We survey railway tunnels, mostly at night in short track closures. We need a hand-pushed rail trolley that photographs the tunnel lining as it rolls, so that the lining can be mapped and measured from the pictures.

1. We need three units a year, for our own crews. This is a premium instrument: reliable work and quick repair come before price, but tooling must earn its cost at that number.
2. It runs on 1,435 mm gauge. Our workshop must be able to change it to 1,000 mm.
3. One person pushes it at 4 km/h. With the lining 2 to 5 m from the cameras, walls and crown must be covered without gaps, and successive pictures must overlap by 60 %. At 5 m, a pixel may cover 1.5 mm at most.
4. Each picture's place along the track is needed in steps of 1 mm or finer.
5. The tunnels are dark; it brings its own light.
6. The camera unit must shift 450 mm sideways, out to 200 mm beyond the left rail, and be set level anywhere. Its centre stays 1.4 to 1.75 m above the rail.
7. The camera unit also works in shafts. It must come off, see all round and pass a 500 mm manhole.
8. The whole may weigh 120 kg. Two people must clear the track without tools, lifting at most 35 kg each at a time.
9. Let go, it must stop and stay on a wet 1 in 27 gradient. Keeping it free may take 30 N of hand force.
10. It must not connect the rails electrically, except where a track circuit has to detect it.
11. It works 6 hours on a charge.
12. The operator may push with 300 N.
13. An emergency stop at the operator's hand makes the lighting safe without losing pictures.
14. Expect dust, dripping water and 0 to 35 °C.

The builder is a general engineering shop with machining, fabrication, printing and electronics, and ordinary subcontractors for moulding, casting, forging and coating.

---

## What one pass asks for

At 4 km/h the trolley covers 1.11 m/s. A 16 mm lens on a 12-megapixel sensor sees 48° round the ring and 36° along the track. At 5 m that is 4.45 m over 4,000 pixels, or 1.1 mm a pixel, and 3.25 m along the track.

The structural cases are:

- a 300 N push on the bar;
- a 200 N pull on the bail;
- 700 N on the left carrying handle with everything aboard;
- 200 N on a flash or the camera head when somebody grabs it.

## Closing the ring, lighting it and holding it up

| Choice | Taken | Alternative, and why it loses |
|---|---|---|
| Cameras | twelve, fixed | Eight at 45° overlap by only 3°; their views first meet 2.6 m from the lenses, and the lining may be at 2 m. One turning camera needs at least eight flashes a step. |
| Light | two xenon flashes | To hold blur to a pixel at 5 m, light must fall within 1 ms. The same 102 J from steady lamps means 102 kW. |
| Mast | braced triangle | A lone 30 x 2 tube bends 115 mm under 200 N at the head. |
| Rail insulation | bushed axles | Plastic treads insulate too, but cannot be connected for a track circuit. |
| Brake | sprung on, pulled off | A parking lever does nothing when the operator lets go. |

The cameras stand in four fans of three, 25° apart, with 40° across each diagonal. Even 30° spacing would leave 3 mm from a pillar's centre to each hood, and the 12 mm pillars need 6. Across the diagonals the views meet about 1 m from the axis.

The ring stands just ahead of the frame, and both flashes stay outside its view. The mast and frame do appear in the lower pictures.

## Camera head

The hood mouths reach 433 mm across. Four hood fans and a rear drum are bonded into one shell between aluminium covers. A milled carrier aims all twelve cameras from seats cut in one set-up.

Each camera comes out through its own hood with its lens fitted, through a 41 mm ledge bore. A liner with a flat window closes the hood on an O-ring.

Twelve cameras at 3 W and a 12 W switch make 48 W. It leaves through both covers and three heat sinks. I estimate the cameras at 20 K over the air, still to be tested.

## Flashes

Two 470 µF capacitors at 330 V store ½ × 0.00094 × 330² = 51 J in each flash. The 70 W charger repeats that 1.1 times a second. With the lining at 5 m the step is then 1.01 m and the overlap 69 %. At 2 m, 60 % overlap needs 2.1 flashes a second, which leaves 26 J each, also for a far wall in the same pictures; that light is to be tested.

Charger and capacitors sit inside the flash, so 330 V never runs down the mast. In each flash a relay drops out with the supply and puts a pulse-rated 1 kΩ resistor across the capacitors: 3 × 1,000 × 0.00094 = 2.8 s later, 16 V are left. Its second pole enables the charger, which therefore can't feed the resistor if the coil fails. A 200 N grab 75 mm from the tilt pivot gives 15 N m, more than the 10 N m I expect from the knob. The arm then slips to its hardened stop pin. A sideways pull puts 200 N x 130 mm = 26 N m on the flash's stud, to be tested. Its 7.8 mm neck alone would see 558 MPa, and brass C360 yields near 310, so preload must keep the flange seated; that preload is still to be worked out.

## Mast and levelling

The strut leans from 14° inward to 12° outward as the diagonal telescopes by 400 mm. The level head moves 521 mm sideways and reaches 245 mm beyond the left rail's inner edge, or 173 mm past the outer side of a 72 mm railhead. Left is as seen from the front here: for whoever pushes, it is the right rail. A short brace on a sliding clamp rolls it through 29°. The inner end of the swing needs 14.6° of correction, and 17.9° is there; the spare 3.3° levels out 86 mm of cant.

If somebody pulls the raised rear flash sideways with 200 N, the diagonal carries up to 430 N and the levelling clamp up to 840 N. I expect 500 N of grip from each hand lever, so the head then slips to a stop pin.

## Wheels, brake and frame

T-slot beams let most fittings slide, and two sets of index holes place the right wheels for either gauge. Each 20 mm axle sits in flanged phenolic bushes. The worst-loaded wheel carries about 400 N, 83 mm outside its carrier: 33 N m, or 42 MPa in the axle, on top of 51 MPa from its nut's 16 kN. Two sealed 6004 bearings carry each wheel. A plug-in lead between two sprung brushes connects the rails when wanted.

Each rear wheel has a pad pressed on by 206 N. Together they hold 2 × 206 × 0.2 = 82 N wet; the slope pulls 37 to 41 N. The bail's wires swing toward its pivot as it is pulled, so their arm falls from 17.5 to 6.5 mm. Holding it takes 2 × 227 × 6.5 / 135 = 22 N; I estimate a brief peak of about 50 N on the way there.

A 300 N push at the bar's end, 390 mm out, puts 404 N on one handle leg. At the end of the inner stub, 500 mm below the bar, that gives 202 N m. A 25 x 1.5 tube would see 329 MPa there and bend, as annealed stainless yields at 205 MPa. The handle is 30 x 3 tube, which sees 202,000 / 1,565 = 129 MPa. Its feet reach 130 mm forward, so each rear screw pulls on its beam's slot with 404 × 625 / 175 = 1,443 N; a foot of 60 mm each way would make that 2.4 kN. The carrying handles see 350 N a leg and 31 MPa beyond their bonded cores.

## Making three a year

No mould or die pays, so shapes suit bar, plate, profile and powder printing.

| Pieces | Material | Process, and what it asks |
|---|---|---|
| Frame beams, edge strips, handle bearers | aluminium 6063-T6 | sawn and drilled; straight lengths |
| Decks | plywood | routed; flat outline |
| Feet, carriers, clamps, brackets, post | aluminium 6061-T6 | milled; few set-ups, rounded inner corners |
| Wheels, spigots, barrels, bezels, flash backs | aluminium 6061-T6 | turned; seats cut together |
| Mast tubes | aluminium 6061-T6 | sawn from drawn tube |
| Carrying handles; push handle | aluminium 6061-T4; stainless 304 | mandrel bent; one radius each |
| Hoods, drum, liners, flash bodies | PA12 | powder printed; seams at natural creases |
| Covers and levers; tray, panels, straps, sun hood | aluminium 6061-T6; 5052-H32 | laser cut, some folded; wire slots in the levers milled |
| Axles; bushes | stainless 303; phenolic laminate | turned |
| Brake pivots, odometer hub; flash studs | phosphor bronze; brass C360 | turned |
| Brake pads; gaskets | NBR; silicone foam | laser cut from sheet |

Cameras, lenses, flash tubes, batteries, computer, screen, encoder, bearings, clamping levers and connectors are bought.

## Power, distance and cables

Two 25.6 V, 40 Ah packs hold 2,048 Wh; 12 A, or 307 W, empties them in 6.7 hours. A measuring wheel of 500 mm circumference turns a 1,000-pulse encoder, so each pulse is 0.5 mm. It rides on the front left wheel, which has no brake; on a braked wheel, counts would be lost whenever that wheel slid.

Near a 2 m wall, uncompressed pictures would fill a 4 TB store in about 3.6 hours. Six hours there take 4 × 6 / 3.6 = 6.7 TB, so the computer has an 8 TB store, which lasts 7.2 hours.

On the case's connector plate, M12 plugs differ in coding, pole count or gender, so none enters a socket of another voltage. Cables run down the strut and hang in drip loops below their plugs. The front sync lead has a loop for tilt and pan.

## Building and clearing the track

The frame goes together first, then wheels, brakes, carrying handles, decks and push handle. Batteries and control case follow, then the mast. The head is built on its rear cover and slid into the post; the flashes go on last.

On site, thumb screws free the batteries, knurled nuts the case, a lever and a thumb screw each flash, then another lever the head, and three ball lock pins the mast. About 53 to 63 kg remains for two people.

## Check against the brief

| Need | Verdict |
|---|---|
| 1 Three a year, no tooling | met; cost not worked out, repair times to be tested |
| 2 Gauges | met by geometry; the right brake moves to a centre beam, and its cable run is to be tested |
| 3 Coverage, overlap, pixel | met: views close from 1 m, 60 % at 2 m, 69 % at 5 m, 1.1 mm; exposure and blur to be tested |
| 4 Distance step | met: 0.5 mm, taken from a wheel without a brake |
| 5 Own light | fitted; evenness to be tested |
| 6 Shift, reach, height, level | shift and height met: 521 mm, 1.55 to 1.58 m; level met up to 86 mm of cant, beyond which the levelling clamp needs more travel; reach missed: on the pusher's right, and 27 mm short past the railhead, so the mast must be mirrored and its diagonal extend further |
| 7 Shafts | size met by the head alone: 433 mm, with flashes on to be worked out; view met all round in shafts from 2 m wide, narrower ones need wider lenses; hoist and long cables are not part of this design |
| 8 Mass, clearing | mass met on estimate: 103 kg; lift not shown, as up to 32 kg each is too near 35 for an estimate; to be weighed before release |
| 9 Brake | met on estimated friction: 82 N against 41 N, which stops it in about 1.6 m if a wet rail gives the rear wheels 82 / 580 = 0.14 of grip, to be tested; 22 N to keep it free, after a peak of about 50 N |
| 10 Rails | met by layout; insulation when wet, and detection at this light weight, to be tested |
| 11 Six hours | met with new batteries: they last 6.7 hours, at 0 °C to be tested; once cold or age takes a tenth of their capacity, it needs larger packs; the store lasts 7.2 hours near a 2 m wall |
| 12 Push | met out to the bar's end: 129 MPa against a yield of 205 MPa |
| 13 Stop | met by sum: it cuts both chargers and leaves the computer running; the lighting is safe once the discharge relays have drained its capacitors, 2.8 s later, to be tested |
| 14 Dust, drips, heat | to be tested |

One further limit remains. Hairline cracks are finer than a pixel; finding them needs longer lenses and more cameras.

design.py (build123d, millimetres) builds the pieces and their assembly, and ends with product, the parts list, where each made piece names the folder of its shop programs. Its other words: bodies: what moves as one, the first standing still; joins: how the copies of a body hold; joints: a tree, each at 0 in the pose drawn; holds_by: the pair that keeps a setting, or hand, or load; stops: copies that meet at the end of a range; loops: pins that close a linkage; couples: gears, screws, belts and cables; rolls: how it runs on the floor; springs: their two ends; cables: drawn only; order: each copy with the way it comes from, and how far; show: about six seconds of the product at work; along: threaded on before the wire is fixed; yearly: how many are made in a year; spec: the ratings, loads, sizes and flows of such a product; drives: what moves each axis; tools: tool points with their payload. Part 1 of 6:

FILE: design.py
"""Twelve-camera tunnel scanner with two xenon flashes, on a strut mast and a hand-pushed rail trolley."""

import math
from contextlib import contextmanager
from functools import cache

from build123d import *


PITCH = {3: 0.5, 4: 0.7, 5: 0.8, 6: 1, 8: 1.25, 10: 1.5, 16: 2}  # metric coarse threads
CLEAR = {3: 3.4, 4: 4.5, 5: 5.5, 6: 6.6, 8: 9}  # their clearance holes
PRESS = 0.02  # taken off the hole of a pressed pin or bearing
SIDES = (-1, 1)

# Frame: 40 series T-slot profile, slot 8
BEAM, SLOT, LIP, SLOT_DEEP, CORE = 40, 8.2, 4.5, 12.2, 6.8
FRONT_AXLE, REAR_AXLE = -700, 300
CROSS_L = 1350
SIDE_X, SIDE_Y = 660, (-880, 470)
CENTRE_X, CENTRE_Y = 230, (-740, 960)
CROSSINGS = [axle + side * BEAM / 2 for axle in (FRONT_AXLE, REAR_AXLE) for side in SIDES]

# Wheels for 1435 mm standard gauge; off the track the trolley stands on their flanges
TREAD_D, FLANGE_D, WHEEL_W, WHEEL_BACK = 124, 176, 125, 680  # wheel backs 1360 apart; the flanges pass 5 under the cross beams
BEARING_D, BEARING_OD, BEARING_W, BEARING_RING = 20, 42, 12, 27  # 6004-2RS
SEAT_Z, BEARING_GAP, HUB_Z = 59, 4, (56, 92)
CLIP_Z = SEAT_Z + 2 * BEARING_W + BEARING_GAP
CLIP_GROOVE_D, CLIP_GROOVE_W = 44.5, 1.85  # DIN 472, 42 x 1.75
WHEEL_HOLES, WHEEL_HOLE_D, WHEEL_HOLE_R, RIM_R, RECESS_DEEP = 6, 24, 39, 55, 12
CARRIER_X, CARRIER_W, CARRIER_HUB, CARRIER_L, CARRIER_H, CARRIER_T = 670, 60, 40, 100, 93, 12
CARRIER_WINDOW, CARRIER_WINDOW_Z, BRUSH_Z, BRUSH_THREAD = 20, 37, 63, 20
CARRIER_DOWELS, DOWEL_D, DOWEL_L, DOWEL_SUNK, INDEX_D = (-12, -85), 6, 16, 10, 6.1
METRE_SHIFT = 1435 - 1000  # for metre gauge the right wheels move in by this, and the right brake goes to the centre beam's slot
INDEX_HOLES = [x for dowel in CARRIER_DOWELS for x in (-CARRIER_X - dowel, CARRIER_X + dowel, CARRIER_X + dowel - METRE_SHIFT)]
CARRIER_BOLTS = [(x, side * BEAM / 2) for x in (-60, -86) for side in SIDES]
BUSH_D, BUSH_L, BUSH_FLANGE, BUSH_FLANGE_D = 26, CARRIER_HUB / 2, 3, 42  # two bushes butt in the middle of the hub
# An axle's nuts are tightened to 50 N m, 16 kN. Between its collar and a heavy washer the bushes' flanges are only pressed, with 22 MPa, on the carrier's faces
AXLE_COLLAR_D, AXLE_COLLAR_T, HEAVY_WASHER = 40, 5, (17, 40, 6)  # DIN 7349
AXLE_Z = FLANGE_D / 2
CROSS_Z = AXLE_Z + CARRIER_H + BEAM / 2
BEAM_Z = CROSS_Z + BEAM
BEAM_TOP = BEAM_Z + BEAM / 2

# Deck
DECK_T, DECK_HALF, DECK_FRONT, DECK_JOINT, DECK_CORNER = 9, 825, -420, 51, 200
DECK_Z = BEAM_TOP + DECK_T
STRIP_W, STRIP_T, STRIP_OFF = 20, 6, 36
BEAM_XS = (-SIDE_X, -CENTRE_X, CENTRE_X, SIDE_X)
REAR_DECK_EDGE = [(DECK_HALF, DECK_JOINT + 0.5), (DECK_HALF, DECK_CORNER, 15), (700, DECK_CORNER, 10), (700, 390, 15), (540, 440, 40), (275, 660, 20), (185, 660, 20), (40, 525, 40)]
FRONT_DECK_SCREWS = [(x, DECK_FRONT + 25) for x in (-SIDE_X, CENTRE_X, SIDE_X)]
REAR_DECK_SCREWS = [(side * CENTRE_X, 620) for side in SIDES]

# Carrying handles, about the centre of mass; two bearers under the frame take their moment, 74 N m each with everything aboard
GRIP_D, GRIP_WALL, GRIP_OUT, GRIP_Y, GRIP_BEND = 30, 3, 210, (-430, 184), 75
GRIP_GAP, GRIP_BOLTS = 2, (14, 54)  # from the side beam's face
BEARER, BEARER_WALL, BEARER_HALF = 30, 3, 755
# Each screw comes up through a sleeve in the bearer and draws a solid core in the leg down on a saddle. Its 6 N m give 5 kN; a 2 g jerk pulls it with 3.4
CORE_D, CORE_L, SADDLE_L, SADDLE_H, SADDLE_FLOOR, SLEEVE_D, LARGE_WASHER = GRIP_D - 2 * GRIP_WALL - 0.3, 70, 24, 12, 4, 12, (6.4, 18, 1.6)

# Push handle and dead man's bail
HANDLE_D, HANDLE_WALL, HANDLE_BEND, HANDLE_Y = 30, 3, 50, 800
HANDLE_HALF, HANDLE_KNEES, HANDLE_TOP, HANDLE_PIN = 440, (425, 615), 886, 25
STUB_HEAD, STUB_SEAT_D, STUB_L = (30, 3), 24, 100
SHOE_Y, SHOE_T, SHOE_SCREW_Y = (-130, 60), 25, (-115, 45)  # a 300 N push at the bar's end puts 1.4 kN on the rear screw of a handle foot
HANDLE_FOOT = BEAM_TOP + SHOE_T
BAIL_Z, BAIL_ARM, BAIL_D, BAIL_LEAN, BAIL_PULL, BAIL_T = 745, 135, 14, 30, 18, 10
BAIL_EYE_R, BAIL_EYE_LEAN, ADJUSTER_OFF = 100, 16, 12
BAIL_PIVOT, BAIL_PIN_R, SHOULDER_L, SHOULDER_SUNK = 6.1, 18, 16, 5
BAIL_RESERVE = 10  # let go, the bail hangs on its wires; it may fall this much further, as the pads wear by 3.5 mm
WIRE_D, NIPPLE_D, NIPPLE_L, NIPPLE_HOLE, WIRE_SLOT = 2, 6, 10, 6.2, 3  # made-up cables with a barrel nipple at each end, laid in through slots
STOP_PIN_D, STOP_PIN_DEEP = 6, 10  # hardened dowels
CAP_W, CAP_L, CAP_T, CAP_BOLT, CAP_GAP = 36, 56, 19, 21, 0.5
BRACKET_OUT, BRACKET_DROP, BRACKET_FOOT, BRACKET_TOE = 45, 62, 10, 14
BAIL_HALF = HANDLE_HALF - BRACKET_OUT - 0.5 - BAIL_T

# Brakes: each spring presses its pad on the tread with 206 N. At a friction of 0.45 both hold 185 N at the rail, at 0.2 (wet) 82 N; a 1 in 27 slope pulls 41 N
BRAKE_Y, BRAKE_T, BRAKE_BACK, PAD_T, PAD_L, PAD_LIP, PAD_SQUEEZE = 378, 10, 12, 8, 40, 3, 0.2
PIVOT_D, PIVOT_FLANGE = 14, 42
ANCHOR_Y, ANCHOR_LEG, ANCHOR_T, ANCHOR_END, ANCHOR_BOLTS = 456, 60, 6, 15, (19, 49)
BRAKE_SPRING_DROP = BEAM_Z - AXLE_Z
BRAKE_X = SIDE_X + BEAM / 2 + PIVOT_FLANGE + BRAKE_T / 2
BRAKE_SPRING = dict(wire=2.8, outer=22, active_coils=9, free_length=81, fitted_length=ANCHOR_Y - ANCHOR_T - BRAKE_Y - BRAKE_BACK)

# Odometer: a wheel of 500 mm circumference that rides on the front left running wheel, which has no brake
ODO_R, ODO_W, ODO_X = 79.6, 20, 779
ODO_PIVOT_Y, ODO_ANCHOR_Y, ODO_ARM_OUT, ODO_ARM_T, ODO_TAIL = -615, -515, 82, 5, 45
ODO_HUB_D, ODO_HUB_FLANGE, ODO_HUB_L = 18, 11, 16.3
ODO_Z = AXLE_Z + TREAD_D / 2 + ODO_R
ODO_REACH = (FRONT_AXLE - ODO_PIVOT_Y, ODO_Z - BEAM_Z)
ENCODER_D, ENCODER_L, ENCODER_PILOT, ENCODER_BOLT_R, ENCODER_SHAFT = 50, 38, 30, 20, 8
ODO_SPAN = math.hypot(ODO_PIVOT_Y - ODO_ANCHOR_Y, ODO_TAIL)
TAB_EYE, TAB_W, TAB_T, HOOK_HOLE = 14, 7.2, 2, 3
HOOK_AT = TAB_EYE + 0.7  # from the screw of a tab to the tip of the hook
ODO_SPRING = dict(wire=1.2, outer=10, active_coils=37, free_length=63, fitted_length=round(ODO_SPAN - 2 * HOOK_AT, 1))

# Screen
SCREEN_X, SCREEN_TILT = -18, 10
SCREEN_W, SCREEN_Z, SCREEN_T = 400, (-30, 140), 36
MOUNT_W, MOUNT_T, MOUNT_TOP, MOUNT_SCREWS = 56, 28, 68, (34, 56)
VESA, VESA_Z, VESA_PLATE, VESA_T = 75, 30, 100, 4  # VESA 75
HOOD_T, HOOD_DEEP, HOOD_SCREWS = 1.5, 90, (10, 110)
HOOD_EDGE_R = 0.4  # the cut edges, which the operator's hand passes, are brushed round
SCREEN_STOP, SCREEN_STOP_DEEP, SCREEN_STRIP = (162, 15), 20, 76  # the stop button beside the glass, facing the operator

# Control case
CASE_X, CASE_Y, CASE_L, CASE_W, CASE_H, LID_H, CASE_WALL = -184, -230, 420, 250, 192, 44, 3
HINGE_X, HINGE_OFF = 130, 3
BUFFER_H, BUFFER_STUD, TRAY_T, PANEL_T, NUT_HOLE = 15, 18, 3, 3, 14
CASE_POSTS = [(sx * 180, sy * 100) for sx in SIDES for sy in SIDES]
COMPUTER_AT, COMPUTER_SIZE = (85, 0), (150, 200, 68)
CONVERTERS_AT, CONVERTER_SIZE = [(-105, -82), (-105, -22)], (90, 52, 30)
COMPUTER_INLET = (-COMPUTER_SIZE[0] / 2, 20, 18)  # 130 mm lie free in front of it
RELAY_AT, RELAY_SIZE = (-145, 45), (36, 40, 38)
DIODES_AT, DIODES_SIZE = (-144, 86), (40, 36, 25)
# With the panel off, each unit unscrews from above, from clinch nuts in the tray; with four hexagon pillars out, the notched tray lifts past sockets, fan and filter
LUG_OUT, LUG_T, COMPUTER_LUG, CLINCH_HOLE, CASE_PILLAR_L, TRAY_CLEAR = 6, 3, 55, 5.4, 120, 3
# Open or shut, the case is cooled by 25 m3/h of filtered air, which its 75 W warm by 9 K; drips stay above the sealed panel and leave by two drains
FILTER_CUT, FILTER_FLANGE, FILTER_T, FILTER_Z, FAN_DEEP, EXIT_DEEP, EXIT_X = 92, 116, 5, 80, 40, 11, -50
FILTER_SCREWS = [(sx * 52, sy * 52) for sx in SIDES for sy in SIDES]
CASE_DRAINS, CASE_DRAIN_D, SEAL_SQUEEZE = (-170, 80), 8, 1
CASE_WEEP_X, CASE_WEEP_D = 135, 4  # two weep holes at the floor let condensate out
TIMER_AT, TIMER_SIZE, TIMER_STAND, BOARD_T = (-55, 68), (110, 70), 10, 1.6
TIMER_HOLES = [(sx * 50, sy * 30) for sx in SIDES for sy in SIDES]
PLATE_SIZE, PLATE_Z, PLATE_T, PLATE_WINDOW, PLATE_RIM = (192, 120), 82, 3, (156, 84), 9
# Ten screws, 58 mm apart at the most, draw the plate on its gasket, down to the heads of closed rivet nuts in the case's wall
PLATE_SPAN, RIVET_NUT_D, RIVET_NUT_HEAD, RIVET_NUT_L = [size - 2 * PLATE_RIM for size in PLATE_SIZE], 6, 9, 15
PLATE_SCREWS = [(PLATE_SPAN[0] * (k / 3 - 0.5), side * PLATE_SPAN[1] / 2) for side in SIDES for k in range(4)] + [(side * PLATE_SPAN[0] / 2, 0) for side in SIDES]
SOCKETS = [(32 * (k - (count - 1) / 2), z) for count, z in ((4, 30), (5, 0), (4, -30)) for k in range(count)]
(TO_SCREEN, TO_SCREEN_DATA, TO_HEAD, TO_DATA, TO_BATTERY_A, TO_BATTERY_B, TO_FRONT_SUPPLY, TO_REAR_SUPPLY, TO_REAR_CONTROL, TO_ODOMETER, TO_AMBER, TO_RED, TO_FRONT_CONTROL) = range(len(SOCKETS))
CODINGS = {
    ("Panel socket", "Cable plug"): ("A-coded, 4-pole, 4 A", [TO_ODOMETER, TO_AMBER, TO_RED]),
    ("Control socket", "Control plug"): ("A-coded, 8-pole, 2 A", [TO_FRONT_CONTROL, TO_REAR_CONTROL]),
    ("Screen socket", "Screen plug"): ("B-coded, 5-pole, 4 A", [TO_SCREEN]),
    ("Data socket", "Data plug"): ("X-coded", [TO_SCREEN_DATA, TO_DATA]),
    ("Head socket", "Head plug"): ("T-coded, 12 A", [TO_HEAD]),
    ("Flash socket", "Flash plug"): ("L-coded, pins in the plug, 16 A", [TO_FRONT_SUPPLY, TO_REAR_SUPPLY]),
    ("Battery socket", "Battery plug"): ("L-coded, pins in the socket, 16 A", [TO_BATTERY_A, TO_BATTERY_B]),
}
STOP_AT, MAIN_AT, SWITCH_DEEP = (-60, 70), (-60, 0), 47
BATTERY_FUSES, FLASH_FUSE, CONVERTER_FUSE, CONTROL_FUSE = [(-130, 20), (-130, -20)], (-95, -45), (-45, -45), (-10, 35)

# Batteries and lamps
BATTERY_SIZE, BATTERY_Y, BATTERY_XS, BATTERY_LID = (300, 230, 140), 245, (-497, -180), 14
GASKET_T, SQUEEZED = 3, 2  # closed-cell silicone foam, free and fitted
STRAP_W, STRAP_T, STRAP_FOOT, STRAP_OFF, STRAP_H = 30, 3, 28, 70, BATTERY_SIZE[2] + SQUEEZED
STRAP_XS = [x + STRAP_OFF for x in BATTERY_XS]
LAMP_D, LAMP_H, RED_LAMP_AT, AMBER_LAMP_Y = 90, 42, (-530, -50), 910

# Mast
TUBE_D, TUBE_WALL, OUTER_D, OUTER_WALL = 30, 2, 35, 1.5
SOCKET_PLAY, SLIDE_D = 0.1, 30.2  # drawn tube runs up to 0.1 over size
MAST_Y, STRUT_L, STRUT_LEAN = -810, 1145, 10.5
TONGUE_T, TONGUE_R, FORK_GAP, FORK_W, FORK_DEEP, PIN_HOLE = 12, 13, 12.2, 28, 17, 8.2
PLANE_OFF = TONGUE_T + 0.1  # strut and diagonal lie on either side of the head post
END_D, END_SHOULDER, END_FLOOR, END_L, EAR_L, EAR_W, EAR_BOLT, SLIT = 40, 34, 40, 85, 23, 18, 25, 2
APEX_SHOULDER, APEX_FLOOR, APEX_L = 60, 68, 130
CLAMP_D, CLAMP_L, CLAMP_PIVOT = 42, 44, 40
FOOT_PIN, FOOT_T, FOOT_L = 44, 10, 96
PAD_H = DECK_T + STRIP_T
PIN_Z = BEAM_TOP + PAD_H + FOOT_PIN
STAY_STATION, STRAP_STATION = 980, 615
KNUCKLE_L, KNUCKLE_SHOULDER, FORK_ROUND = 44, 20, 12
OUTER_END, COLLAR_L, COLLAR_SEAT, COLLAR_D, COLLAR_BOLTS, PLUG_L, PLUG_SPIGOT = 505, 80, 35, 43, (17, 58), 65, 30
BRACE_STROKE, BRACE_LEFT = 400, 20
PLUG_PIN_Z, RELIEF_D, RELIEF_L = 8, 30.6, 12  # the collar clears the ends of the plug's pin
BRACE_L, LEVEL_RANGE = 405, (-20, 28)

# Head; z runs along its axis toward the front
HEAD_ROLL = 4
POST_APEX, POST_BRACE, POST_HUB_R, POST_HUB_T, POST_BACK, POST_BOLT = (65, -142), (98, -44), 31, 36, 122, 41
POST_LEVER_TURN = -140  # once tight, the post's lever is indexed back and down, out of the rear flash's sweep
FAN_SPREAD, RING_R, RING_HALF, SHELL, LIP_R = 25, 123, 33, 2.5, 116
CAMERA_ANGLES = [90 * fan + FAN_SPREAD * k for fan in range(4) for k in (-1, 0, 1)]
DIAGONALS = [45 + 90 * k for k in range(4)]
HOOD_ROOT, HOOD_MOUTH = (112, 30), (213, 38)  # distance from the axis, radius
WEB_T, WEB_WINDOW, WEB_WINDOW_R = 4, 27, 184
LINER_Z, LEDGE_T, LEDGE_BORE, LINER_T, LINER_SCREW_R = 158, 10, 41, 3, 27.3  # a camera with its lens passes the ledge
WINDOW_R, WINDOW_D, WINDOW_T, TURRET_D, TURRET_BORE, WEEP_D, WEEP_ANGLES = 181, 42, 2, 46, 39, 5, (125, 235)
PILLAR_R, PILLAR_D, BOSS_D = 133, 12, 20
FRONT_T, REAR_T, DRUM_L = 4, 5, 49
FRONT_Z = RING_HALF + SQUEEZED
REAR_Z = -RING_HALF - DRUM_L - SQUEEZED
PILLAR_L = FRONT_Z - REAR_Z
# Each camera sees 48 degrees round the ring and 36 along the track; across the webs the views meet from 1 m out
CAMERA_W, CAMERA_R, LENS_D, LENS_L, LENS_GLASS = 29, (83, 125), 36, 54, 14
DATA_PLUG, IO_PLUG, PLUG_OFF = (22, 25, 13), (35, 11.5), 7  # angled GigE Vision screw-lock RJ45 (long, wide, high), and Hirose HR10A (long, across)
CAMERA_SCREWS = [(88, -10), (88, 10), (106, 0)]
# The head's 48 W leave by both covers (about 3 W/K with the shell), through bare faces with heat paste: the cameras run some 20 K over the air
DISC_R, DISC_BORE, DISC_T, SEAT_DEEP, SEAT_R, SPACER_R, SPACER_D = 112, 76, 6, 1, 83, 98, 28
HEAT_BOSS_D, HEAT_BOSS_R, HEAT_PAD_T, HEAT_PAD_FITTED = 20, 101, 2, 1.5
SINK_SIZE, SINK_BASE, SINK_FINS, SINK_FIN_T, SINK_R, SINK_ANGLES, SINK_SCREW = (66, 66, 25), 6, 10, 1.5, 76, (180, 270, 0), 20
DISC_Z = CAMERA_W / 2 - SEAT_DEEP
DISC_H = FRONT_Z - HEAT_PAD_FITTED - DISC_Z
SPACER_L = DISC_Z - REAR_Z
FANOUT_R, FANOUT_HOLE_R, FANOUT_PLUG_R, FANOUT_STAND = 41, 36, 34, 20
SWITCH_FEED, SYNC_PLUG, SERVICE_PLUG = (0, 13), (18, -7), (18, 2)  # sockets on the trigger board
SWITCH_PORT_R, SWITCH_STAND = 48, 9
SWITCH_SIZE, SWITCH_FEET = (150, 108, 20), [(sx * 68, sy * 45) for sx in SIDES for sy in SIDES]
SWITCH_TOP = REAR_Z + SWITCH_STAND + SWITCH_SIZE[2]
GLAND_XS, GLAND_FACE, GLAND_PAD = (-32, 0, 32), 126, 96
HEAD_GRIP_Y, HEAD_GRIP_L, HEAD_GRIP_PITCH, HEAD_GRIP_H = 73, 146, 122, 38
SYNC_AT, SYNC_SIZE, SERVICE_AT, SERVICE_SIZE = (57, -74), (32, 20), (41, -49), (14, 9)
SPIGOT_FLANGE, SPIGOT_PILOT, SPIGOT_BASE, SPIGOT_SHAFT = (56, 64, 8), 20, (40, 52), (28, 175)  # base 40 H7/g6
SPIGOT_BOLTS = [(sx * 21, sy * 24) for sx in SIDES for sy in SIDES]
SPIGOT_COLLAR, SPIGOT_CONE, SPIGOT_KEY_D = 45, 20, 6.2  # the rear spigot's shoulder and lead-in angle; the hole for a clamp's thumb screw
CLOCK_D, CLOCK_L, CLOCK_R, CLOCK_HOLE, CLOCK_DEEP = 5, 24, 26, 5.05, 11  # the dowel that sets the head's roll in its post

# Flash brackets
BLOCK_AT, BLOCK_L, BLOCK_W, BLOCK_DROP, BLOCK_BOLT, CHEEK_T, TILT_OFF, TILT_R = 140, 56, 52, 38, 26, 12, 67, 18
ARM_L, SOCKET_D, SOCKET_H, WING_Z = 75, 36, 60, 14
STUD_D, STUD_WAIST, STUD_GROOVE, STUD_FLANGE, STUD_OFF, STUD_THREAD = 16, 13, 6.2, 2, 22, 14  # 16 mm light spigot
RING_OD, RING_T, RING_TOP, RING_LUGS, RING_GAP, RING_KNOB, RING_HINGE = 146, 22, 130, (-14, 36), 1.5, 88, 72
FLASH_TILT, FLASH_PAN, REAR_PAN, TILT_RANGE = 3, 3, 8, 15
TILT_PIN_R, WING_L = 12, 16
PAN_RANGE, PAN_PIN_D, PAN_PIN_L, PAN_PIN_R, PAN_PIN_SUNK, PAN_GROOVE_DEEP = 30, 5, 14, 13.5, 9, 3.5  # a pin in the collar runs in a groove of the socket, and ends the pan before a lead is taut
KEEPER_L, KEEPER_DOG, KEEPER_Z, KEEPER_PLAY = 12, (4, 3), -13, 0.3  # a dog in the stud's second groove keeps the flash on while it is panned

# Flashes; z runs toward the dome from the middle of the collar
BARREL_D, BARREL_WALL, BARREL_Z, BEZEL_LAP, BEZEL_SCREWS = 116, 3, (-40, 104), 13, (150, 270, 30)
# An O-ring in the bezel's skirt, squeezed 22 % on the barrel's turned seat, shuts the 330 V room at the front
BARREL_SEAT_D, BEZEL_CORD, BEZEL_GROOVE_DEEP, BEZEL_GROOVE_W = 115, 2, 1.55, 2.7
BEZEL_D, REFLECTOR_T, DOME_D, DOME_FLANGE, DOME_CENTRE = 121, 2, 100, (110, 3), 160
DOME_Z = BARREL_Z[1] + REFLECTOR_T + SQUEEZED
BODY_D, BODY_Z, BODY_SWELL, BACK_L, BACK_DISH = 142, (-14, -172), -105, 48, 16
BODY_SCREW_R, SYNC_BOX, SYNC_BOX_ANGLE = 59, (46, 42, 56), 44
CAPACITOR_D, CAPACITOR_L, CAPACITOR_STUD, CAPACITORS_AT = 35, 100, 14, [(-21, -18), (21, -18)]
CHARGER_SIZE, CHARGER_Y, FLASH_VENT = (60, 40, 50), 22, (-46, -4)
DISCHARGE_SIZE, DISCHARGE_Y = (32, 16, 52), 40  # stands on the bulkhead, inside the barrel
BOND_Z, BOND_ANGLE = 60, 180  # the screw that bonds the barrel to 0 V
BULKHEAD_Z = BARREL_Z[0] - 3
FLASH_GLANDS = [(-22, -20), (22, -20), (0, -36)]


def polar(radius, angle):
    return radius * math.cos(math.radians(angle)), radius * math.sin(math.radians(angle))


def turned_by(point, angle):
    c, s = polar(1, angle)
    return point[0] * c - point[1] * s, point[0] * s + point[1] * c


# The mast's triangles, in the cross plane (x, z)
APEX = (-SIDE_X + polar(STRUT_L, 90 + STRUT_LEAN)[0], PIN_Z + polar(STRUT_L, 90 + STRUT_LEAN)[1])
DIAGONAL_L = math.dist(APEX, (SIDE_X, PIN_Z))
DIAGONAL_WAY = ((APEX[0] - SIDE_X) / DIAGONAL_L, (APEX[1] - PIN_Z) / DIAGONAL_L)
HEAD_AT = tuple(a - b for a, b in zip(APEX, turned_by(POST_APEX, -HEAD_ROLL)))
BRACE_TOP = tuple(a + b for a, b in zip(HEAD_AT, turned_by(POST_BRACE, -HEAD_ROLL)))
BRACE_ALONG = (BRACE_TOP[0] - SIDE_X) * DIAGONAL_WAY[0] + (BRACE_TOP[1] - PIN_Z) * DIAGONAL_WAY[1]
BRACE_ABOVE = (BRACE_TOP[0] - SIDE_X) * DIAGONAL_WAY[1] - (BRACE_TOP[1] - PIN_Z) * DIAGONAL_WAY[0]
SLIDER_STATION = BRACE_ALONG - math.sqrt(BRACE_L**2 - (BRACE_ABOVE - CLAMP_PIVOT) ** 2)
STAY_L = math.hypot(STAY_STATION - KNUCKLE_L, DECK_JOINT - (MAST_Y - PLANE_OFF + CLAMP_PIVOT))
INNER_START = OUTER_END - BRACE_LEFT
INNER_L = DIAGONAL_L - APEX_FLOOR - INNER_START


# ---------------------------------------------------------------- features

CUT, KEEP = Mode.SUBTRACT, Mode.INTERSECT
STANDING = (Align.CENTER, Align.CENTER, Align.MIN)


def rod(d, a, b, mode=Mode.ADD):
    """A cylinder from a to b."""
    way = Vector(b) - Vector(a)
    with Locations(Plane(a, z_dir=way)):
        Cylinder(d / 2, way.length, align=STANDING, mode=mode)


def hole(d, a, b):
    rod(d, a, b, CUT)


def tapped(size, mouth, way, depth):
    """A blind metric thread, with the core drilled on past it."""
    hole(size, mouth, Vector(mouth) + Vector(way) * depth)
    hole(round(size - PITCH[size], 1), mouth, Vector(mouth) + Vector(way) * (depth + 3 * PITCH[size]))


def block(xs, ys, zs, mode=Mode.ADD):
    with Locations((sum(xs) / 2, sum(ys) / 2, sum(zs) / 2)):
        Box(abs(xs[1] - xs[0]), abs(ys[1] - ys[0]), abs(zs[1] - zs[0]), mode=mode)


def both(size):
    return -size / 2, size / 2


def outline(corners):
    """A polygon; a third number rounds that corner."""
    with BuildSketch() as sketch:
        with BuildLine():
            Polyline(*[c[:2] for c in corners], close=True)
        make_face()
        for c in corners:
            if len(c) > 2:
                fillet(sketch.vertices().sort_by_distance((c[0], c[1], 0))[0], c[2])
    return sketch.sketch


def rounded(xs, ys, radius):
    return outline([(xs[0], ys[0], radius), (xs[1], ys[0], radius), (xs[1], ys[1], radius), (xs[0], ys[1], radius)])


def link(*circles):
    """The outline stretched round circles (x, y, r) that are listed anticlockwise."""
    corners = []
    for a, b in zip(circles, circles[1:] + circles[:1]):
        lean = math.degrees(math.atan2(b[1] - a[1], b[0] - a[0]) - math.acos((a[2] - b[2]) / math.dist(a[:2], b[:2])))
        corners += [(c[0] + polar(c[2], lean)[0], c[1] + polar(c[2], lean)[1]) for c in (a, b)]
    with BuildSketch() as sketch:
        add(outline(corners))
        for x, y, r in circles:
            with Locations((x, y)):
                Circle(r)
    return sketch.sketch


def pin_slot(radius, start, end, pin):
    """A curved slot, 0.2 wider than its pin, whose ends stop the pin at two angles."""
    play = math.degrees(0.1 / radius)
    with BuildSketch() as sketch:
        SlotArc(Edge.make_circle(radius, start_angle=start + play, end_angle=end - play), pin + 0.2)
    return sketch.sketch


def blend(sketch, radius, *near):
    """Rounds the corners of a sketch that lie nearest to the given points."""
    for x, y in near:
        fillet(sketch.vertices().sort_by_distance((x, y, 0))[0], radius)


def prism(sketch, span, plane=Plane.XY, mode=Mode.ADD):
    """Extrudes a sketch on a plane, between two heights over it."""
    extrude(plane.offset(min(span)) * sketch, amount=abs(span[1] - span[0]), dir=plane.z_dir, mode=mode)


def spun(profile, mode=Mode.ADD):
    """Revolves a half section (radius, z) about Z."""
    revolve(Plane.XZ * outline(profile), Axis.Z, mode=mode)


def tube(d, wall, length):
    with BuildPart() as part:
        with BuildSketch():
            Circle(d / 2)
            Circle(d / 2 - wall, mode=CUT)
        extrude(amount=length)
    return part.part


def flat(sketch, thickness, holes=()):
    """A plate on z = 0 with round holes (d, x, y)."""
    with BuildPart() as part:
        with BuildSketch():
            add(sketch)
            for size in sorted({h[0] for h in holes}):
                with Locations(*[(x, y) for d, x, y in holes if d == size]):
                    Circle(size / 2, mode=CUT)
        extrude(amount=thickness, dir=(0, 0, 1))
    return part.part


# ---------------------------------------------------------------- trolley

def beam_section(cells):
    """Outline and voids of a light T-slot profile, so many cells wide and one high."""
    edge = BEAM / 2
    half = [(SLOT / 2, edge), (SLOT / 2, edge - LIP), (7, edge - LIP), (7, edge - 1.8), (11.5, edge - 1.8), (11.5, edge - 6.4), (5.5, edge - SLOT_DEEP)]
    slot = half + [(-x, y) for x, y in half[::-1]]
    centres = [(k - (cells - 1) / 2) * BEAM for k in range(cells)]
    rim, voids = [], []
    for turn, xs in ((0, centres[::-1]), (90, centres[:1]), (180, centres), (270, centres[-1:])):
        rim += [(x + turned_by(p, turn)[0], turned_by(p, turn)[1]) for x in xs for p in slot]
        rim += [(xs[-1] + turned_by(p, turn)[0], turned_by(p, turn)[1]) for p in ((1.5 - edge, edge), (-edge, edge - 1.5))]
        voids.append([(xs[-1] + turned_by(p, turn)[0], turned_by(p, turn)[1]) for p in ((-13.3, 13.3), (-13.3, 18.2), (-17.4, 18.2), (-18.2, 17.4), (-18.2, 13.3))])
    voids += [[(x + polar(CORE / 2, a)[0], polar(CORE / 2, a)[1]) for a in range(0, 360, 15)] for x in centres]
    if cells == 2:
        quarter = [(13, 5.5), (6.7, 12.6), (6.7, 18.2)]
        voids.append(quarter + [(-x, y) for x, y in quarter[::-1]] + [(-x, -y) for x, y in quarter] + [(x, -y) for x, y in quarter[::-1]])
    return [(round(x, 3), round(y, 3)) for x, y in rim], [[(round(x, 3), round(y, 3)) for x, y in v] for v in voids]


def beam_sketch(cells):
    rim, voids = beam_section(cells)
    with BuildSketch() as sketch:
        add(outline(rim))
        for void in voids[:4] + voids[4 + cells:]:
            add(outline(void), mode=CUT)
        with GridLocations(BEAM, 0, cells, 1):
            Circle(CORE / 2, mode=CUT)
    return sketch.sketch


@cache
def make_cross_beam():
    with BuildPart() as part:
        prism(beam_sketch(2), both(CROSS_L), Plane.YZ)
        for x in INDEX_HOLES:
            hole(INDEX_D, (x, 0, -BEAM / 2), (x, 0, LIP - BEAM / 2))
    return part.part


@cache
def make_side_beam():
    with BuildPart() as part:
        prism(beam_sketch(1), SIDE_Y, Plane.ZX)
        for y in CROSSINGS:
            hole(CLEAR[8], (0, y, -BEAM), (0, y, BEAM))
    return part.part


@cache
def make_centre_beam():
    with BuildPart() as part:
        prism(beam_sketch(1), CENTRE_Y, Plane.ZX)
        for y in CROSSINGS:
            hole(CLEAR[8], (0, y, -BEAM), (0, y, BEAM))
    return part.part


@cache
def make_end_cap(cells):
    with BuildPart() as part:
        prism(rounded(both(cells * BEAM), both(BEAM), 3), (0, 4))
        chamfer(part.edges().group_by(Axis.Z)[-1], 1)
        with GridLocations(BEAM, 0, cells, 1):
            Cylinder(CORE / 2 + 0.04, 10, align=(Align.CENTER, Align.CENTER, Align.MAX))
    return part.part


STRAP_SCREW, TEE_NUT_HOLE = BATTERY_SIZE[1] / 2 + STRAP_T + 15, 8
FRONT_DECK_HOLES = [
    *[(CLEAR[8], x, DECK_JOINT - STRIP_OFF) for x in BEAM_XS],
    *[(CLEAR[8], *p) for p in (*FRONT_DECK_SCREWS, RED_LAMP_AT)],
    *[(NUT_HOLE, CASE_X + x, CASE_Y + y) for x, y in CASE_POSTS],
]
REAR_DECK_HOLES = [
    *[(CLEAR[8], x, DECK_JOINT + STRIP_OFF) for x in BEAM_XS],
    *[(CLEAR[8], *p) for p in REAR_DECK_SCREWS],
    *[(20, x, y) for x in BEAM_XS for y in CROSSINGS[2:]],
    *[(TEE_NUT_HOLE, x, BATTERY_Y + side * STRAP_SCREW) for x in STRAP_XS for side in SIDES],
]


@cache
def make_front_deck():
    return flat(outline([(-DECK_HALF, DECK_FRONT, 40), (DECK_HALF, DECK_FRONT, 40), (DECK_HALF, DECK_JOINT - 0.5), (-DECK_HALF, DECK_JOINT - 0.5)]), DECK_T, FRONT_DECK_HOLES)


@cache
def make_rear_deck():
    return flat(outline(REAR_DECK_EDGE + [(-c[0], *c[1:]) for c in REAR_DECK_EDGE[::-1]]), DECK_T, REAR_DECK_HOLES)


@cache
def make_edge_strip():
    return flat(outline([(-DECK_HALF, -STRIP_W / 2), (DECK_HALF, -STRIP_W / 2), (DECK_HALF, STRIP_W / 2), (-DECK_HALF, STRIP_W / 2)]), STRIP_T, [(CLEAR[8], x, 0) for x in BEAM_XS])


GRIP_PATH = [(GRIP_GAP, GRIP_Y[0]), (GRIP_OUT, GRIP_Y[0]), (GRIP_OUT, GRIP_Y[1]), (GRIP_GAP, GRIP_Y[1])]
BEARER_HOLES = [(d, side * x) for side in SIDES for d, x in ((CLEAR[8], SIDE_X), *[(SLEEVE_D + 0.2, SIDE_X + BEAM / 2 + bolt) for bolt in GRIP_BOLTS])]


@cache
def make_carrying_handle():
    with BuildPart() as part:
        with BuildLine() as path:
            FilletPolyline(*GRIP_PATH, radius=GRIP_BEND)
        with BuildSketch(Plane.YZ.offset(GRIP_GAP)):
            with Locations((GRIP_Y[0], 0)):
                Circle(GRIP_D / 2)
                Circle(GRIP_D / 2 - GRIP_WALL, mode=CUT)
        sweep(path=path.line)
        for y in GRIP_Y:
            for x in GRIP_BOLTS:
                hole(CLEAR[6], (x, y, -GRIP_D), (x, y, 0))
    return part.part


CORE_OUTSIDE = [(CORE_D / 2 - 1, CORE_L), (CORE_D / 2, CORE_L - 1), (CORE_D / 2, 0)]


@cache
def make_handle_core():
    """Bonded in a leg of the carrying handle, flush with its end, with both screws in to line it up."""
    with BuildPart() as part:
        spun([(0, CORE_L), *CORE_OUTSIDE, (0, 0)])
        for x in GRIP_BOLTS:
            hole(6, (0, -CORE_D, x - GRIP_GAP), (0, CORE_D, x - GRIP_GAP))
    return part.part


@cache
def make_handle_saddle():
    """The leg runs along z; the flat face, on y = 0, lies on the bearer."""
    with BuildPart() as part:
        block(both(BEARER), (0, SADDLE_H), both(SADDLE_L))
        hole(GRIP_D, (0, SADDLE_FLOOR + GRIP_D / 2, -SADDLE_L), (0, SADDLE_FLOOR + GRIP_D / 2, SADDLE_L))
        hole(CLEAR[6], (0, 0, 0), (0, SADDLE_H, 0))
    return part.part


@cache
def make_crush_sleeve():
    return tube(SLEEVE_D, (SLEEVE_D - LARGE_WASHER[0]) / 2, BEARER)


@cache
def make_handle_bearer():
    with BuildPart() as part:
        with BuildSketch(Plane.YZ):
            Rectangle(BEARER, BEARER)
            Rectangle(BEARER - 2 * BEARER_WALL, BEARER - 2 * BEARER_WALL, mode=CUT)
        extrude(amount=BEARER_HALF, both=True)
        for d, x in BEARER_HOLES:
            hole(d, (x, 0, -BEARER), (x, 0, BEARER))
    return part.part


@cache
def make_bearer_plug():
    with BuildPart() as part:
        prism(rounded(both(BEARER), both(BEARER), 2), (0, 4))
        chamfer(part.edges().group_by(Axis.Z)[-1], 1)
        prism(rounded(both(BEARER - 2 * BEARER_WALL + 0.08), both(BEARER - 2 * BEARER_WALL + 0.08), 1), (-12, 0))
    return part.part


@cache
def make_wheel_carrier():
    """Two dowels in the cross beam's index holes set its gauge and keep it square; x points outward from its outer face."""
    under = CARRIER_H - CARRIER_T
    with BuildPart() as part:
        prism(outline([(0, -24, 3), (0, CARRIER_H), (-CARRIER_L, CARRIER_H), (-CARRIER_L, under, 3), (-CARRIER_HUB, under, 10), (-CARRIER_HUB, -24, 3)]), both(CARRIER_W), Plane.XZ)
        hole(BUSH_D, (0, 0, 0), (-CARRIER_HUB, 0, 0))
        hole(CARRIER_WINDOW, (-CARRIER_HUB / 2, -CARRIER_W, CARRIER_WINDOW_Z), (-CARRIER_HUB / 2, CARRIER_W, CARRIER_WINDOW_Z))
        hole(10 - PITCH[10], (0, 0, BRUSH_Z), (-CARRIER_HUB, 0, BRUSH_Z))
        hole(10, (BRUSH_THREAD - CARRIER_HUB, 0, BRUSH_Z), (-CARRIER_HUB, 0, BRUSH_Z))
        for x in CARRIER_DOWELS:
            hole(DOWEL_D - PRESS, (x, 0, under), (x, 0, CARRIER_H))
        for x, y in CARRIER_BOLTS:
            hole(CLEAR[8], (x, y, under), (x, y, CARRIER_H))
    return part.part


BUSH_R = BUSH_D / 2 + 0.03  # pressed in
BUSH_OUTSIDE = [(BUSH_FLANGE_D / 2, BUSH_FLANGE), (BUSH_FLANGE_D / 2, 0), (BUSH_R, 0), (BUSH_R, 1 - BUSH_L), (BUSH_R - 0.5, -BUSH_L)]
BUSH_INSIDE = [(BEARING_D / 2, -BUSH_L), (BEARING_D / 2, BUSH_FLANGE - 0.8), (BEARING_D / 2 + 0.8, BUSH_FLANGE)]


@cache
def make_insulating_bush():
    with BuildPart() as part:
        spun(BUSH_OUTSIDE + BUSH_INSIDE)
    return part.part


AXLE_SEAT = WHEEL_BACK + SEAT_Z - CARRIER_X  # z counts outward from the carrier's face
AXLE_NUTS = (-CARRIER_HUB - BUSH_FLANGE - HEAVY_WASHER[2], WHEEL_BACK + CLIP_Z - CARRIER_X)
AXLE_ENDS = (AXLE_NUTS[0] - 22, AXLE_NUTS[1] + 22)
AXLE_SHOULDERS = (1 - CARRIER_HUB - BUSH_FLANGE, AXLE_NUTS[1] - 2)
AXLE_COLLAR_Z = BUSH_FLANGE + AXLE_COLLAR_T
RELIEF_R, RELIEF_W, SEAT_G6, AXLE_TOMMY = 6.5, 4, BEARING_D / 2 - 0.005, (6, 45)
AXLE_OUTSIDE = [
    (6.5, AXLE_ENDS[1]), (8, AXLE_ENDS[1] - 1.5), (8, AXLE_SHOULDERS[1] + RELIEF_W), (RELIEF_R, AXLE_SHOULDERS[1] + RELIEF_W), (RELIEF_R, AXLE_SHOULDERS[1]),
    (9.5, AXLE_SHOULDERS[1]), (SEAT_G6, AXLE_SHOULDERS[1] - 0.5), (SEAT_G6, AXLE_SEAT), (13, AXLE_SEAT),
    (13, AXLE_COLLAR_Z, 2), (AXLE_COLLAR_D / 2, AXLE_COLLAR_Z), (AXLE_COLLAR_D / 2, BUSH_FLANGE), (BEARING_D / 2 - 0.03, BUSH_FLANGE),
    (BEARING_D / 2 - 0.03, AXLE_SHOULDERS[0] + 0.5), (9.47, AXLE_SHOULDERS[0]), (RELIEF_R, AXLE_SHOULDERS[0]), (RELIEF_R, AXLE_SHOULDERS[0] - RELIEF_W), (8, AXLE_SHOULDERS[0] - RELIEF_W), (8, AXLE_ENDS[0] + 1.5), (6.5, AXLE_ENDS[0]),
]


@cache
def make_axle():
    """A bar through the cross hole holds it while the inner nut is tightened."""
    with BuildPart() as part:
        spun([(0, AXLE_ENDS[1]), *AXLE_OUTSIDE, (0, AXLE_ENDS[0])])
        hole(AXLE_TOMMY[0], (0, -BEARING_D, AXLE_TOMMY[1]), (0, BEARING_D, AXLE_TOMMY[1]))
    return part.part


WHEEL_OUTSIDE = [(TREAD_D / 2 - 2, WHEEL_W), (TREAD_D / 2, WHEEL_W - 2), (TREAD_D / 2, 30, 6), (FLANGE_D / 2, 20, 6), (FLANGE_D / 2, 1), (FLANGE_D / 2 - 1, 0)]
WHEEL_BACK_RECESS = [(FLANGE_D / 2 - 10, 0), (FLANGE_D / 2 - 12, RECESS_DEEP), (RIM_R, RECESS_DEEP), (RIM_R, HUB_Z[0])]
SEAT_BORE = BEARING_OD - PRESS / 2  # 42 M7
WHEEL_BORE = [(18, HUB_Z[0]), (18, SEAT_Z), (SEAT_BORE / 2, SEAT_Z), (SEAT_BORE / 2, HUB_Z[1] - 1), (SEAT_BORE / 2 + 1, HUB_Z[1]), (RIM_R, HUB_Z[1]), (RIM_R, WHEEL_W - 1), (RIM_R + 1, WHEEL_W)]


@cache
def make_wheel():
    with BuildPart() as part:
        spun(WHEEL_OUTSIDE + WHEEL_BACK_RECESS + WHEEL_BORE)
        hole(CLIP_GROOVE_D, (0, 0, CLIP_Z), (0, 0, CLIP_Z + CLIP_GROOVE_W))
        with Locations((0, 0, HUB_Z[0])), PolarLocations(WHEEL_HOLE_R, WHEEL_HOLES):
            Cylinder(WHEEL_HOLE_D / 2, HUB_Z[1] - HUB_Z[0], align=STANDING, mode=CUT)
    return part.part


GAP_OUTSIDE, GAP_INSIDE = [(13, BEARING_GAP), (13, 0)], [(10.1, 0), (10.1, BEARING_GAP)]


@cache
def make_bearing_spacer():
    with BuildPart() as part:
        spun(GAP_OUTSIDE + GAP_INSIDE)
    return part.part


def journal_profile(flange_d, flange, journal):
    """A pivot that a through screw holds on a beam: a flange, then the journal."""
    r = PIVOT_D / 2 - 0.03
    return [(r - 0.4, flange + journal), (r, flange + journal - 0.4), (r, flange), (flange_d / 2, flange), (flange_d / 2, 0)], [(4.25, 0), (4.25, flange + journal)]


BRAKE_PIVOT = journal_profile(24, PIVOT_FLANGE, BRAKE_T + 0.5)
ODO_POST = journal_profile(24, ODO_ARM_OUT - ODO_HUB_FLANGE, ODO_HUB_L + 0.1)
ODO_HUB_R = ODO_HUB_D / 2 + 0.025  # pressed in
ODO_HUB = [(ODO_HUB_R - 0.3, ODO_HUB_L), (ODO_HUB_R, ODO_HUB_L - 0.6), (ODO_HUB_R, ODO_HUB_FLANGE), (12, ODO_HUB_FLANGE), (12, 0)], [(PIVOT_D / 2, 0), (PIVOT_D / 2, ODO_HUB_L)]


@cache
def make_brake_pivot():
    with BuildPart() as part:
        spun(BRAKE_PIVOT[0] + BRAKE_PIVOT[1])
    return part.part


@cache
def make_odometer_post():
    with BuildPart() as part:
        spun(ODO_POST[0] + ODO_POST[1])
    return part.part


@cache
def make_odometer_hub():
    with BuildPart() as part:
        spun(ODO_HUB[0] + ODO_HUB[1])
    return part.part


PAD_FACE, PAD_Z = REAR_AXLE + TREAD_D / 2 - BRAKE_Y, -BRAKE_SPRING_DROP
BRAKE_EYE, BRAKE_NOSE, NOSE_H = (3, -BRAKE_SPRING_DROP), 13, 11
BRAKE_FAN, BRAKE_FAN_FLOOR = ((*BRAKE_EYE, WIRE_SLOT / 2), (BRAKE_BACK + BRAKE_NOSE + 3, -BRAKE_SPRING_DROP, 2.5)), (BRAKE_T - WIRE_SLOT) / 2


@cache
def make_brake_lever():
    """Two lips take the pad's drag off its glue; the spring presses straight behind it.
    Nipple and wire go in from the side, by a fan-shaped slot that leaves the wire 3 degrees each way; the spring over the nose shuts them in."""
    seat, top, foot = PAD_FACE + PAD_T, PAD_Z + PAD_L / 2, PAD_Z - PAD_L / 2
    front, (low, high) = seat - PAD_LIP, (z - BRAKE_SPRING_DROP for z in both(NOSE_H))
    with BuildSketch() as sketch:
        add(outline([(front, 0), (front, top), (seat, top), (seat, foot), (front, foot), (front, foot - 8, 2), (BRAKE_BACK, foot - 8, 6), (BRAKE_BACK, low),
                     (BRAKE_BACK + BRAKE_NOSE, low, 2), (BRAKE_BACK + BRAKE_NOSE, high, 2), (BRAKE_BACK, high), (BRAKE_BACK, 0)]))
        Circle(16)
    with BuildPart() as part:
        add(flat(sketch.sketch, BRAKE_T, [(PIVOT_D, 0, 0), (NIPPLE_HOLE, *BRAKE_EYE)]))
        prism(link(*BRAKE_FAN), (BRAKE_FAN_FLOOR, BRAKE_T), mode=CUT)
    return part.part


@cache
def make_brake_pad():
    with BuildSketch() as sketch:
        add(rounded((PAD_FACE - PAD_T, PAD_FACE + PAD_T), (PAD_Z - PAD_L / 2, PAD_Z + PAD_L / 2), 1))
        with Locations((PAD_FACE - TREAD_D / 2 - PAD_SQUEEZE, PAD_Z)):
            Circle(TREAD_D / 2, mode=CUT)
    return flat(sketch.sketch, BRAKE_T)


CABLE_STOP = PIVOT_FLANGE + BRAKE_T / 2

ANCHOR_ROWS = both(BRAKE_SPRING_DROP)


@cache
def make_brake_anchor():
    """An angle on the beam's side slot that seats the spring and the cable's sheath; drilled and slotted alike at both ends, it serves left and right.
    Slid back along the beam, it lets the spring go, and the cable can be changed."""
    with BuildPart() as part:
        prism(outline([(0, 0), (ANCHOR_LEG, 0), (ANCHOR_LEG, ANCHOR_T), (ANCHOR_T, ANCHOR_T), (ANCHOR_T, ANCHOR_LEG), (0, ANCHOR_LEG)]), both(BRAKE_SPRING_DROP + 2 * ANCHOR_END))
        for z in ANCHOR_ROWS:
            hole(6, (CABLE_STOP, 0, z), (CABLE_STOP, ANCHOR_T, z))
            block((CABLE_STOP, ANCHOR_LEG), (0, ANCHOR_T), (z - WIRE_SLOT / 2, z + WIRE_SLOT / 2), CUT)
            for y in ANCHOR_BOLTS:
                hole(CLEAR[8], (0, y, z), (ANCHOR_T, y, z))
    return part.part


@cache
def make_brake_spring():
    return tube(BRAKE_SPRING["outer"], BRAKE_SPRING["wire"], BRAKE_SPRING["fitted_length"])


@cache
def make_odometer_spring():
    return tube(ODO_SPRING["outer"], ODO_SPRING["wire"], ODO_SPRING["fitted_length"])


@cache
def make_spring_tab():
    with BuildSketch() as sketch:
        Circle(8)
        add(link((0, 0, TAB_W / 2), (TAB_EYE, 0, TAB_W / 2)))
    return flat(sketch.sketch, TAB_T, [(CLEAR[8], 0, 0), (HOOK_HOLE, TAB_EYE, 0)])


ENCODER_BOLTS = [(ODO_REACH[0] + polar(ENCODER_BOLT_R, a)[0], ODO_REACH[1] + polar(ENCODER_BOLT_R, a)[1]) for a in (0, 120, 240)]


@cache
def make_odometer_arm():
    with BuildSketch() as sketch:
        add(link((0, 0, 14), (*ODO_REACH, 27)))
        add(link((0, 0, 13), (0, -ODO_TAIL, 9)))
    return flat(sketch.sketch, ODO_ARM_T, [(ODO_HUB_D, 0, 0), (CLEAR[8], 0, -ODO_TAIL), (ENCODER_PILOT + 0.3, *ODO_REACH), *[(CLEAR[3], *p) for p in ENCODER_BOLTS]])


STUB_R = HANDLE_D / 2 - HANDLE_WALL - 0.15
STUB_SEAT_R, STUB_TOP = STUB_SEAT_D / 2 + 0.025, SHOE_T + STUB_L  # pressed in
STUB_OUTSIDE = [(STUB_R - 1, STUB_TOP), (STUB_R, STUB_TOP - 2), (STUB_R, SHOE_T), (STUB_SEAT_R, SHOE_T - 1), (STUB_SEAT_R, STUB_HEAD[1]), (STUB_HEAD[0] / 2, STUB_HEAD[1]), (STUB_HEAD[0] / 2, 0)]
SHOE_RECESS_D = STUB_HEAD[0] + 0.5


@cache
def make_handle_stub():
    """Pressed into its foot from below; its head is then shut in over the beam."""
    with BuildPart() as part:
        spun([(0, STUB_TOP), *STUB_OUTSIDE, (0, 0)])
        hole(6, (0, -20, SHOE_T + HANDLE_PIN), (0, 20, SHOE_T + HANDLE_PIN))
    return part.part


@cache
def make_handle_foot():
    with BuildPart() as part:
        prism(rounded(both(BEAM), SHOE_Y, 6), (0, SHOE_T))
        hole(STUB_SEAT_D, (0, 0, 0), (0, 0, SHOE_T))
        hole(SHOE_RECESS_D, (0, 0, 0), (0, 0, STUB_HEAD[1]))
        for y in SHOE_SCREW_Y:
            hole(CLEAR[8], (0, y, 0), (0, y, SHOE_T))
    return part.part


HANDLE_HALF_PATH = [(CENTRE_X, 0), (CENTRE_X, HANDLE_KNEES[0] - HANDLE_FOOT), (HANDLE_HALF, HANDLE_KNEES[1] - HANDLE_FOOT), (HANDLE_HALF, HANDLE_TOP - HANDLE_FOOT)]
HANDLE_PATH = HANDLE_HALF_PATH + [(-x, z) for x, z in HANDLE_HALF_PATH[::-1]]


@cache
def make_push_handle():
    with BuildPart() as part:
        with BuildLine(Plane.XZ) as path:
            FilletPolyline(*HANDLE_PATH, radius=HANDLE_BEND)
        with BuildSketch():
            with Locations((CENTRE_X, 0)):
                Circle(HANDLE_D / 2)
                Circle(HANDLE_D / 2 - HANDLE_WALL, mode=CUT)
        sweep(path=path.line)
        for side in SIDES:
            hole(CLEAR[6], (side * CENTRE_X, -20, HANDLE_PIN), (side * CENTRE_X, 20, HANDLE_PIN))
    return part.part


@cache
def make_clamp_cap():
    """Half of a split clamp on the push handle, whose tube runs along z."""
    with BuildPart() as part:
        prism(outline([(-CAP_GAP, -CAP_L / 2), (-CAP_GAP, CAP_L / 2), (-CAP_T, CAP_L / 2, 2), (-CAP_T, -CAP_L / 2, 2)]), both(CAP_W))
        hole(HANDLE_D, (0, 0, -CAP_W), (0, 0, CAP_W))
        for side in SIDES:
            hole(CLEAR[5], (0, side * CAP_BOLT, 0), (-CAP_T, side * CAP_BOLT, 0))
    return part.part


BAIL_PLANE = BRACKET_OUT + 0.5 + BAIL_T / 2


@cache
def make_bail_bracket():
    """Drilled and slotted alike on both sides, it serves left and right."""
    foot, inner, toe = BRACKET_FOOT - BRACKET_DROP, BRACKET_OUT - 10, BRACKET_OUT + BRACKET_TOE
    with BuildPart() as part:
        prism(outline([(CAP_GAP, CAP_W / 2), (CAP_GAP, -CAP_W / 2), (inner, -CAP_W / 2, 7), (inner, -BRACKET_DROP, 3), (toe, -BRACKET_DROP, 2), (toe, foot, 2), (BRACKET_OUT, foot), (BRACKET_OUT, CAP_W / 2, 3)]), both(CAP_L), Plane.XZ)
        hole(HANDLE_D, (0, 0, -CAP_W), (0, 0, CAP_W))
        for side in SIDES:
            y = side * ADJUSTER_OFF
            tapped(5, (CAP_GAP, side * CAP_BOLT, 0), (1, 0, 0), 14)
            hole(6, (BAIL_PLANE, y, -BRACKET_DROP), (BAIL_PLANE, y, foot))
            block((BAIL_PLANE, toe), (y - WIRE_SLOT / 2, y + WIRE_SLOT / 2), (-BRACKET_DROP, foot), CUT)
            hole(STOP_PIN_D - PRESS, (BRACKET_OUT, side * BAIL_PIN_R, 0), (BRACKET_OUT - STOP_PIN_DEEP - 1, side * BAIL_PIN_R, 0))
        hole(6, (BRACKET_OUT, 0, 0), (BRACKET_OUT - SHOULDER_SUNK, 0, 0))
        tapped(5, (BRACKET_OUT - SHOULDER_SUNK, 0, 0), (-1, 0, 0), 12)
    return part.part


BAIL_TIP, BAIL_EYE = polar(BAIL_ARM, 90 + BAIL_LEAN), polar(BAIL_EYE_R, 90 + BAIL_EYE_LEAN)
BAIL_MOUTH = (-ADJUSTER_OFF, BRACKET_FOOT - 2 - BRACKET_DROP)  # where the wire leaves its adjuster
PULLED_MOUTH = turned_by(BAIL_MOUTH, BAIL_PULL)
BAIL_STROKE = math.dist(BAIL_EYE, PULLED_MOUTH) - math.dist(BAIL_EYE, BAIL_MOUTH)
WIRE_WAY = math.degrees(math.atan2(PULLED_MOUTH[1] - BAIL_EYE[1], PULLED_MOUTH[0] - BAIL_EYE[0]))
GROOVE_CUTTER, ENTRY_ANGLE, ENTRY_L = 32, 70, 14


def on_wire(along, ahead):
    """A point of the bail lever, measured from its nipple down the pulled wire, and forward of it."""
    x, y = turned_by((along, -ahead), WIRE_WAY)
    return BAIL_EYE[0] + x, BAIL_EYE[1] + y


BAIL_GROOVE = [on_wire(along, (GROOVE_CUTTER - WIRE_SLOT) / 2) for along in (5, BAIL_EYE_R + 25)]
BAIL_ENTRY = [BAIL_EYE, on_wire(*polar(ENTRY_L, ENTRY_ANGLE))]


@cache
def make_bail_lever():
    """Drawn let go, in (y, z); the curved slot rides on a pin that ends the pull, and leaves the springs free to follow the pads.
    The wire goes in by the slot in one cheek, and swings down into a groove in the front edge, where its nipple swivels freely."""
    with BuildSketch() as sketch:
        add(link((0, 0, 9), (*BAIL_EYE, 8)))
        add(link((*BAIL_EYE, 8), (*BAIL_TIP, BAIL_D / 2 + 1)))
        add(link((0, 0, 9), (*polar(BAIL_PIN_R, -BAIL_RESERVE), 8), (*polar(BAIL_PIN_R, BAIL_PULL), 8)))
        blend(sketch, 6, (6, 11))
        add(pin_slot(BAIL_PIN_R, -BAIL_RESERVE, BAIL_PULL, STOP_PIN_D), mode=CUT)
    with BuildPart() as part:
        add(flat(sketch.sketch, BAIL_T, [(BAIL_PIVOT, 0, 0), (CLEAR[6], *BAIL_TIP), (NIPPLE_HOLE, *BAIL_EYE)]))
        prism(link(*[(*p, GROOVE_CUTTER / 2) for p in BAIL_GROOVE]), ((BAIL_T - WIRE_SLOT) / 2, (BAIL_T + WIRE_SLOT) / 2), mode=CUT)
        prism(link(*[(*p, WIRE_SLOT / 2) for p in BAIL_ENTRY]), (BAIL_T / 2, BAIL_T), mode=CUT)
    return part.part


BAIL_THREAD = 14


@cache
def make_bail_bar():
    with BuildPart() as part:
        rod(BAIL_D, (0, 0, -BAIL_HALF), (0, 0, BAIL_HALF))
        for side in SIDES:
            tapped(6, (0, 0, side * BAIL_HALF), (0, 0, -side), BAIL_THREAD)
    return part.part


@cache
def make_screen_mount():
    """x runs from the push bar toward the screen, y up, z along the bar."""
    with BuildPart() as part:
        prism(outline([(CAP_GAP, -CAP_L / 2), (MOUNT_T, -CAP_L / 2, 2), (MOUNT_T, MOUNT_TOP, 2), (CAP_GAP, MOUNT_TOP, 8)]), both(MOUNT_W))
        hole(HANDLE_D, (0, 0, -MOUNT_W), (0, 0, MOUNT_W))
        for side in SIDES:
            tapped(5, (CAP_GAP, side * CAP_BOLT, 0), (1, 0, 0), 14)
        for y in MOUNT_SCREWS:
            tapped(5, (MOUNT_T, y, 0), (-1, 0, 0), 12)
    return part.part


VESA_HOLES = [(sx * VESA / 2, VESA_Z + sy * VESA / 2) for sx in SIDES for sy in SIDES]
SINK_D = 11.2  # ISO 10642 M5


@cache
def make_screen_plate():
    with BuildPart() as part:
        add(flat(rounded(both(VESA_PLATE), (VESA_Z - VESA_PLATE / 2, VESA_Z + VESA_PLATE / 2), 6), VESA_T, [(CLEAR[4], *p) for p in VESA_HOLES]))
        with Locations(*[(0, y, VESA_T) for y in MOUNT_SCREWS]):
            CounterSinkHole(CLEAR[5] / 2, SINK_D / 2, counter_sink_angle=90)
    return part.part


HOOD_START, HOOD_SCREW_Z, HOOD_CHEEK = 14, 26, (SCREEN_T + 10, 40)
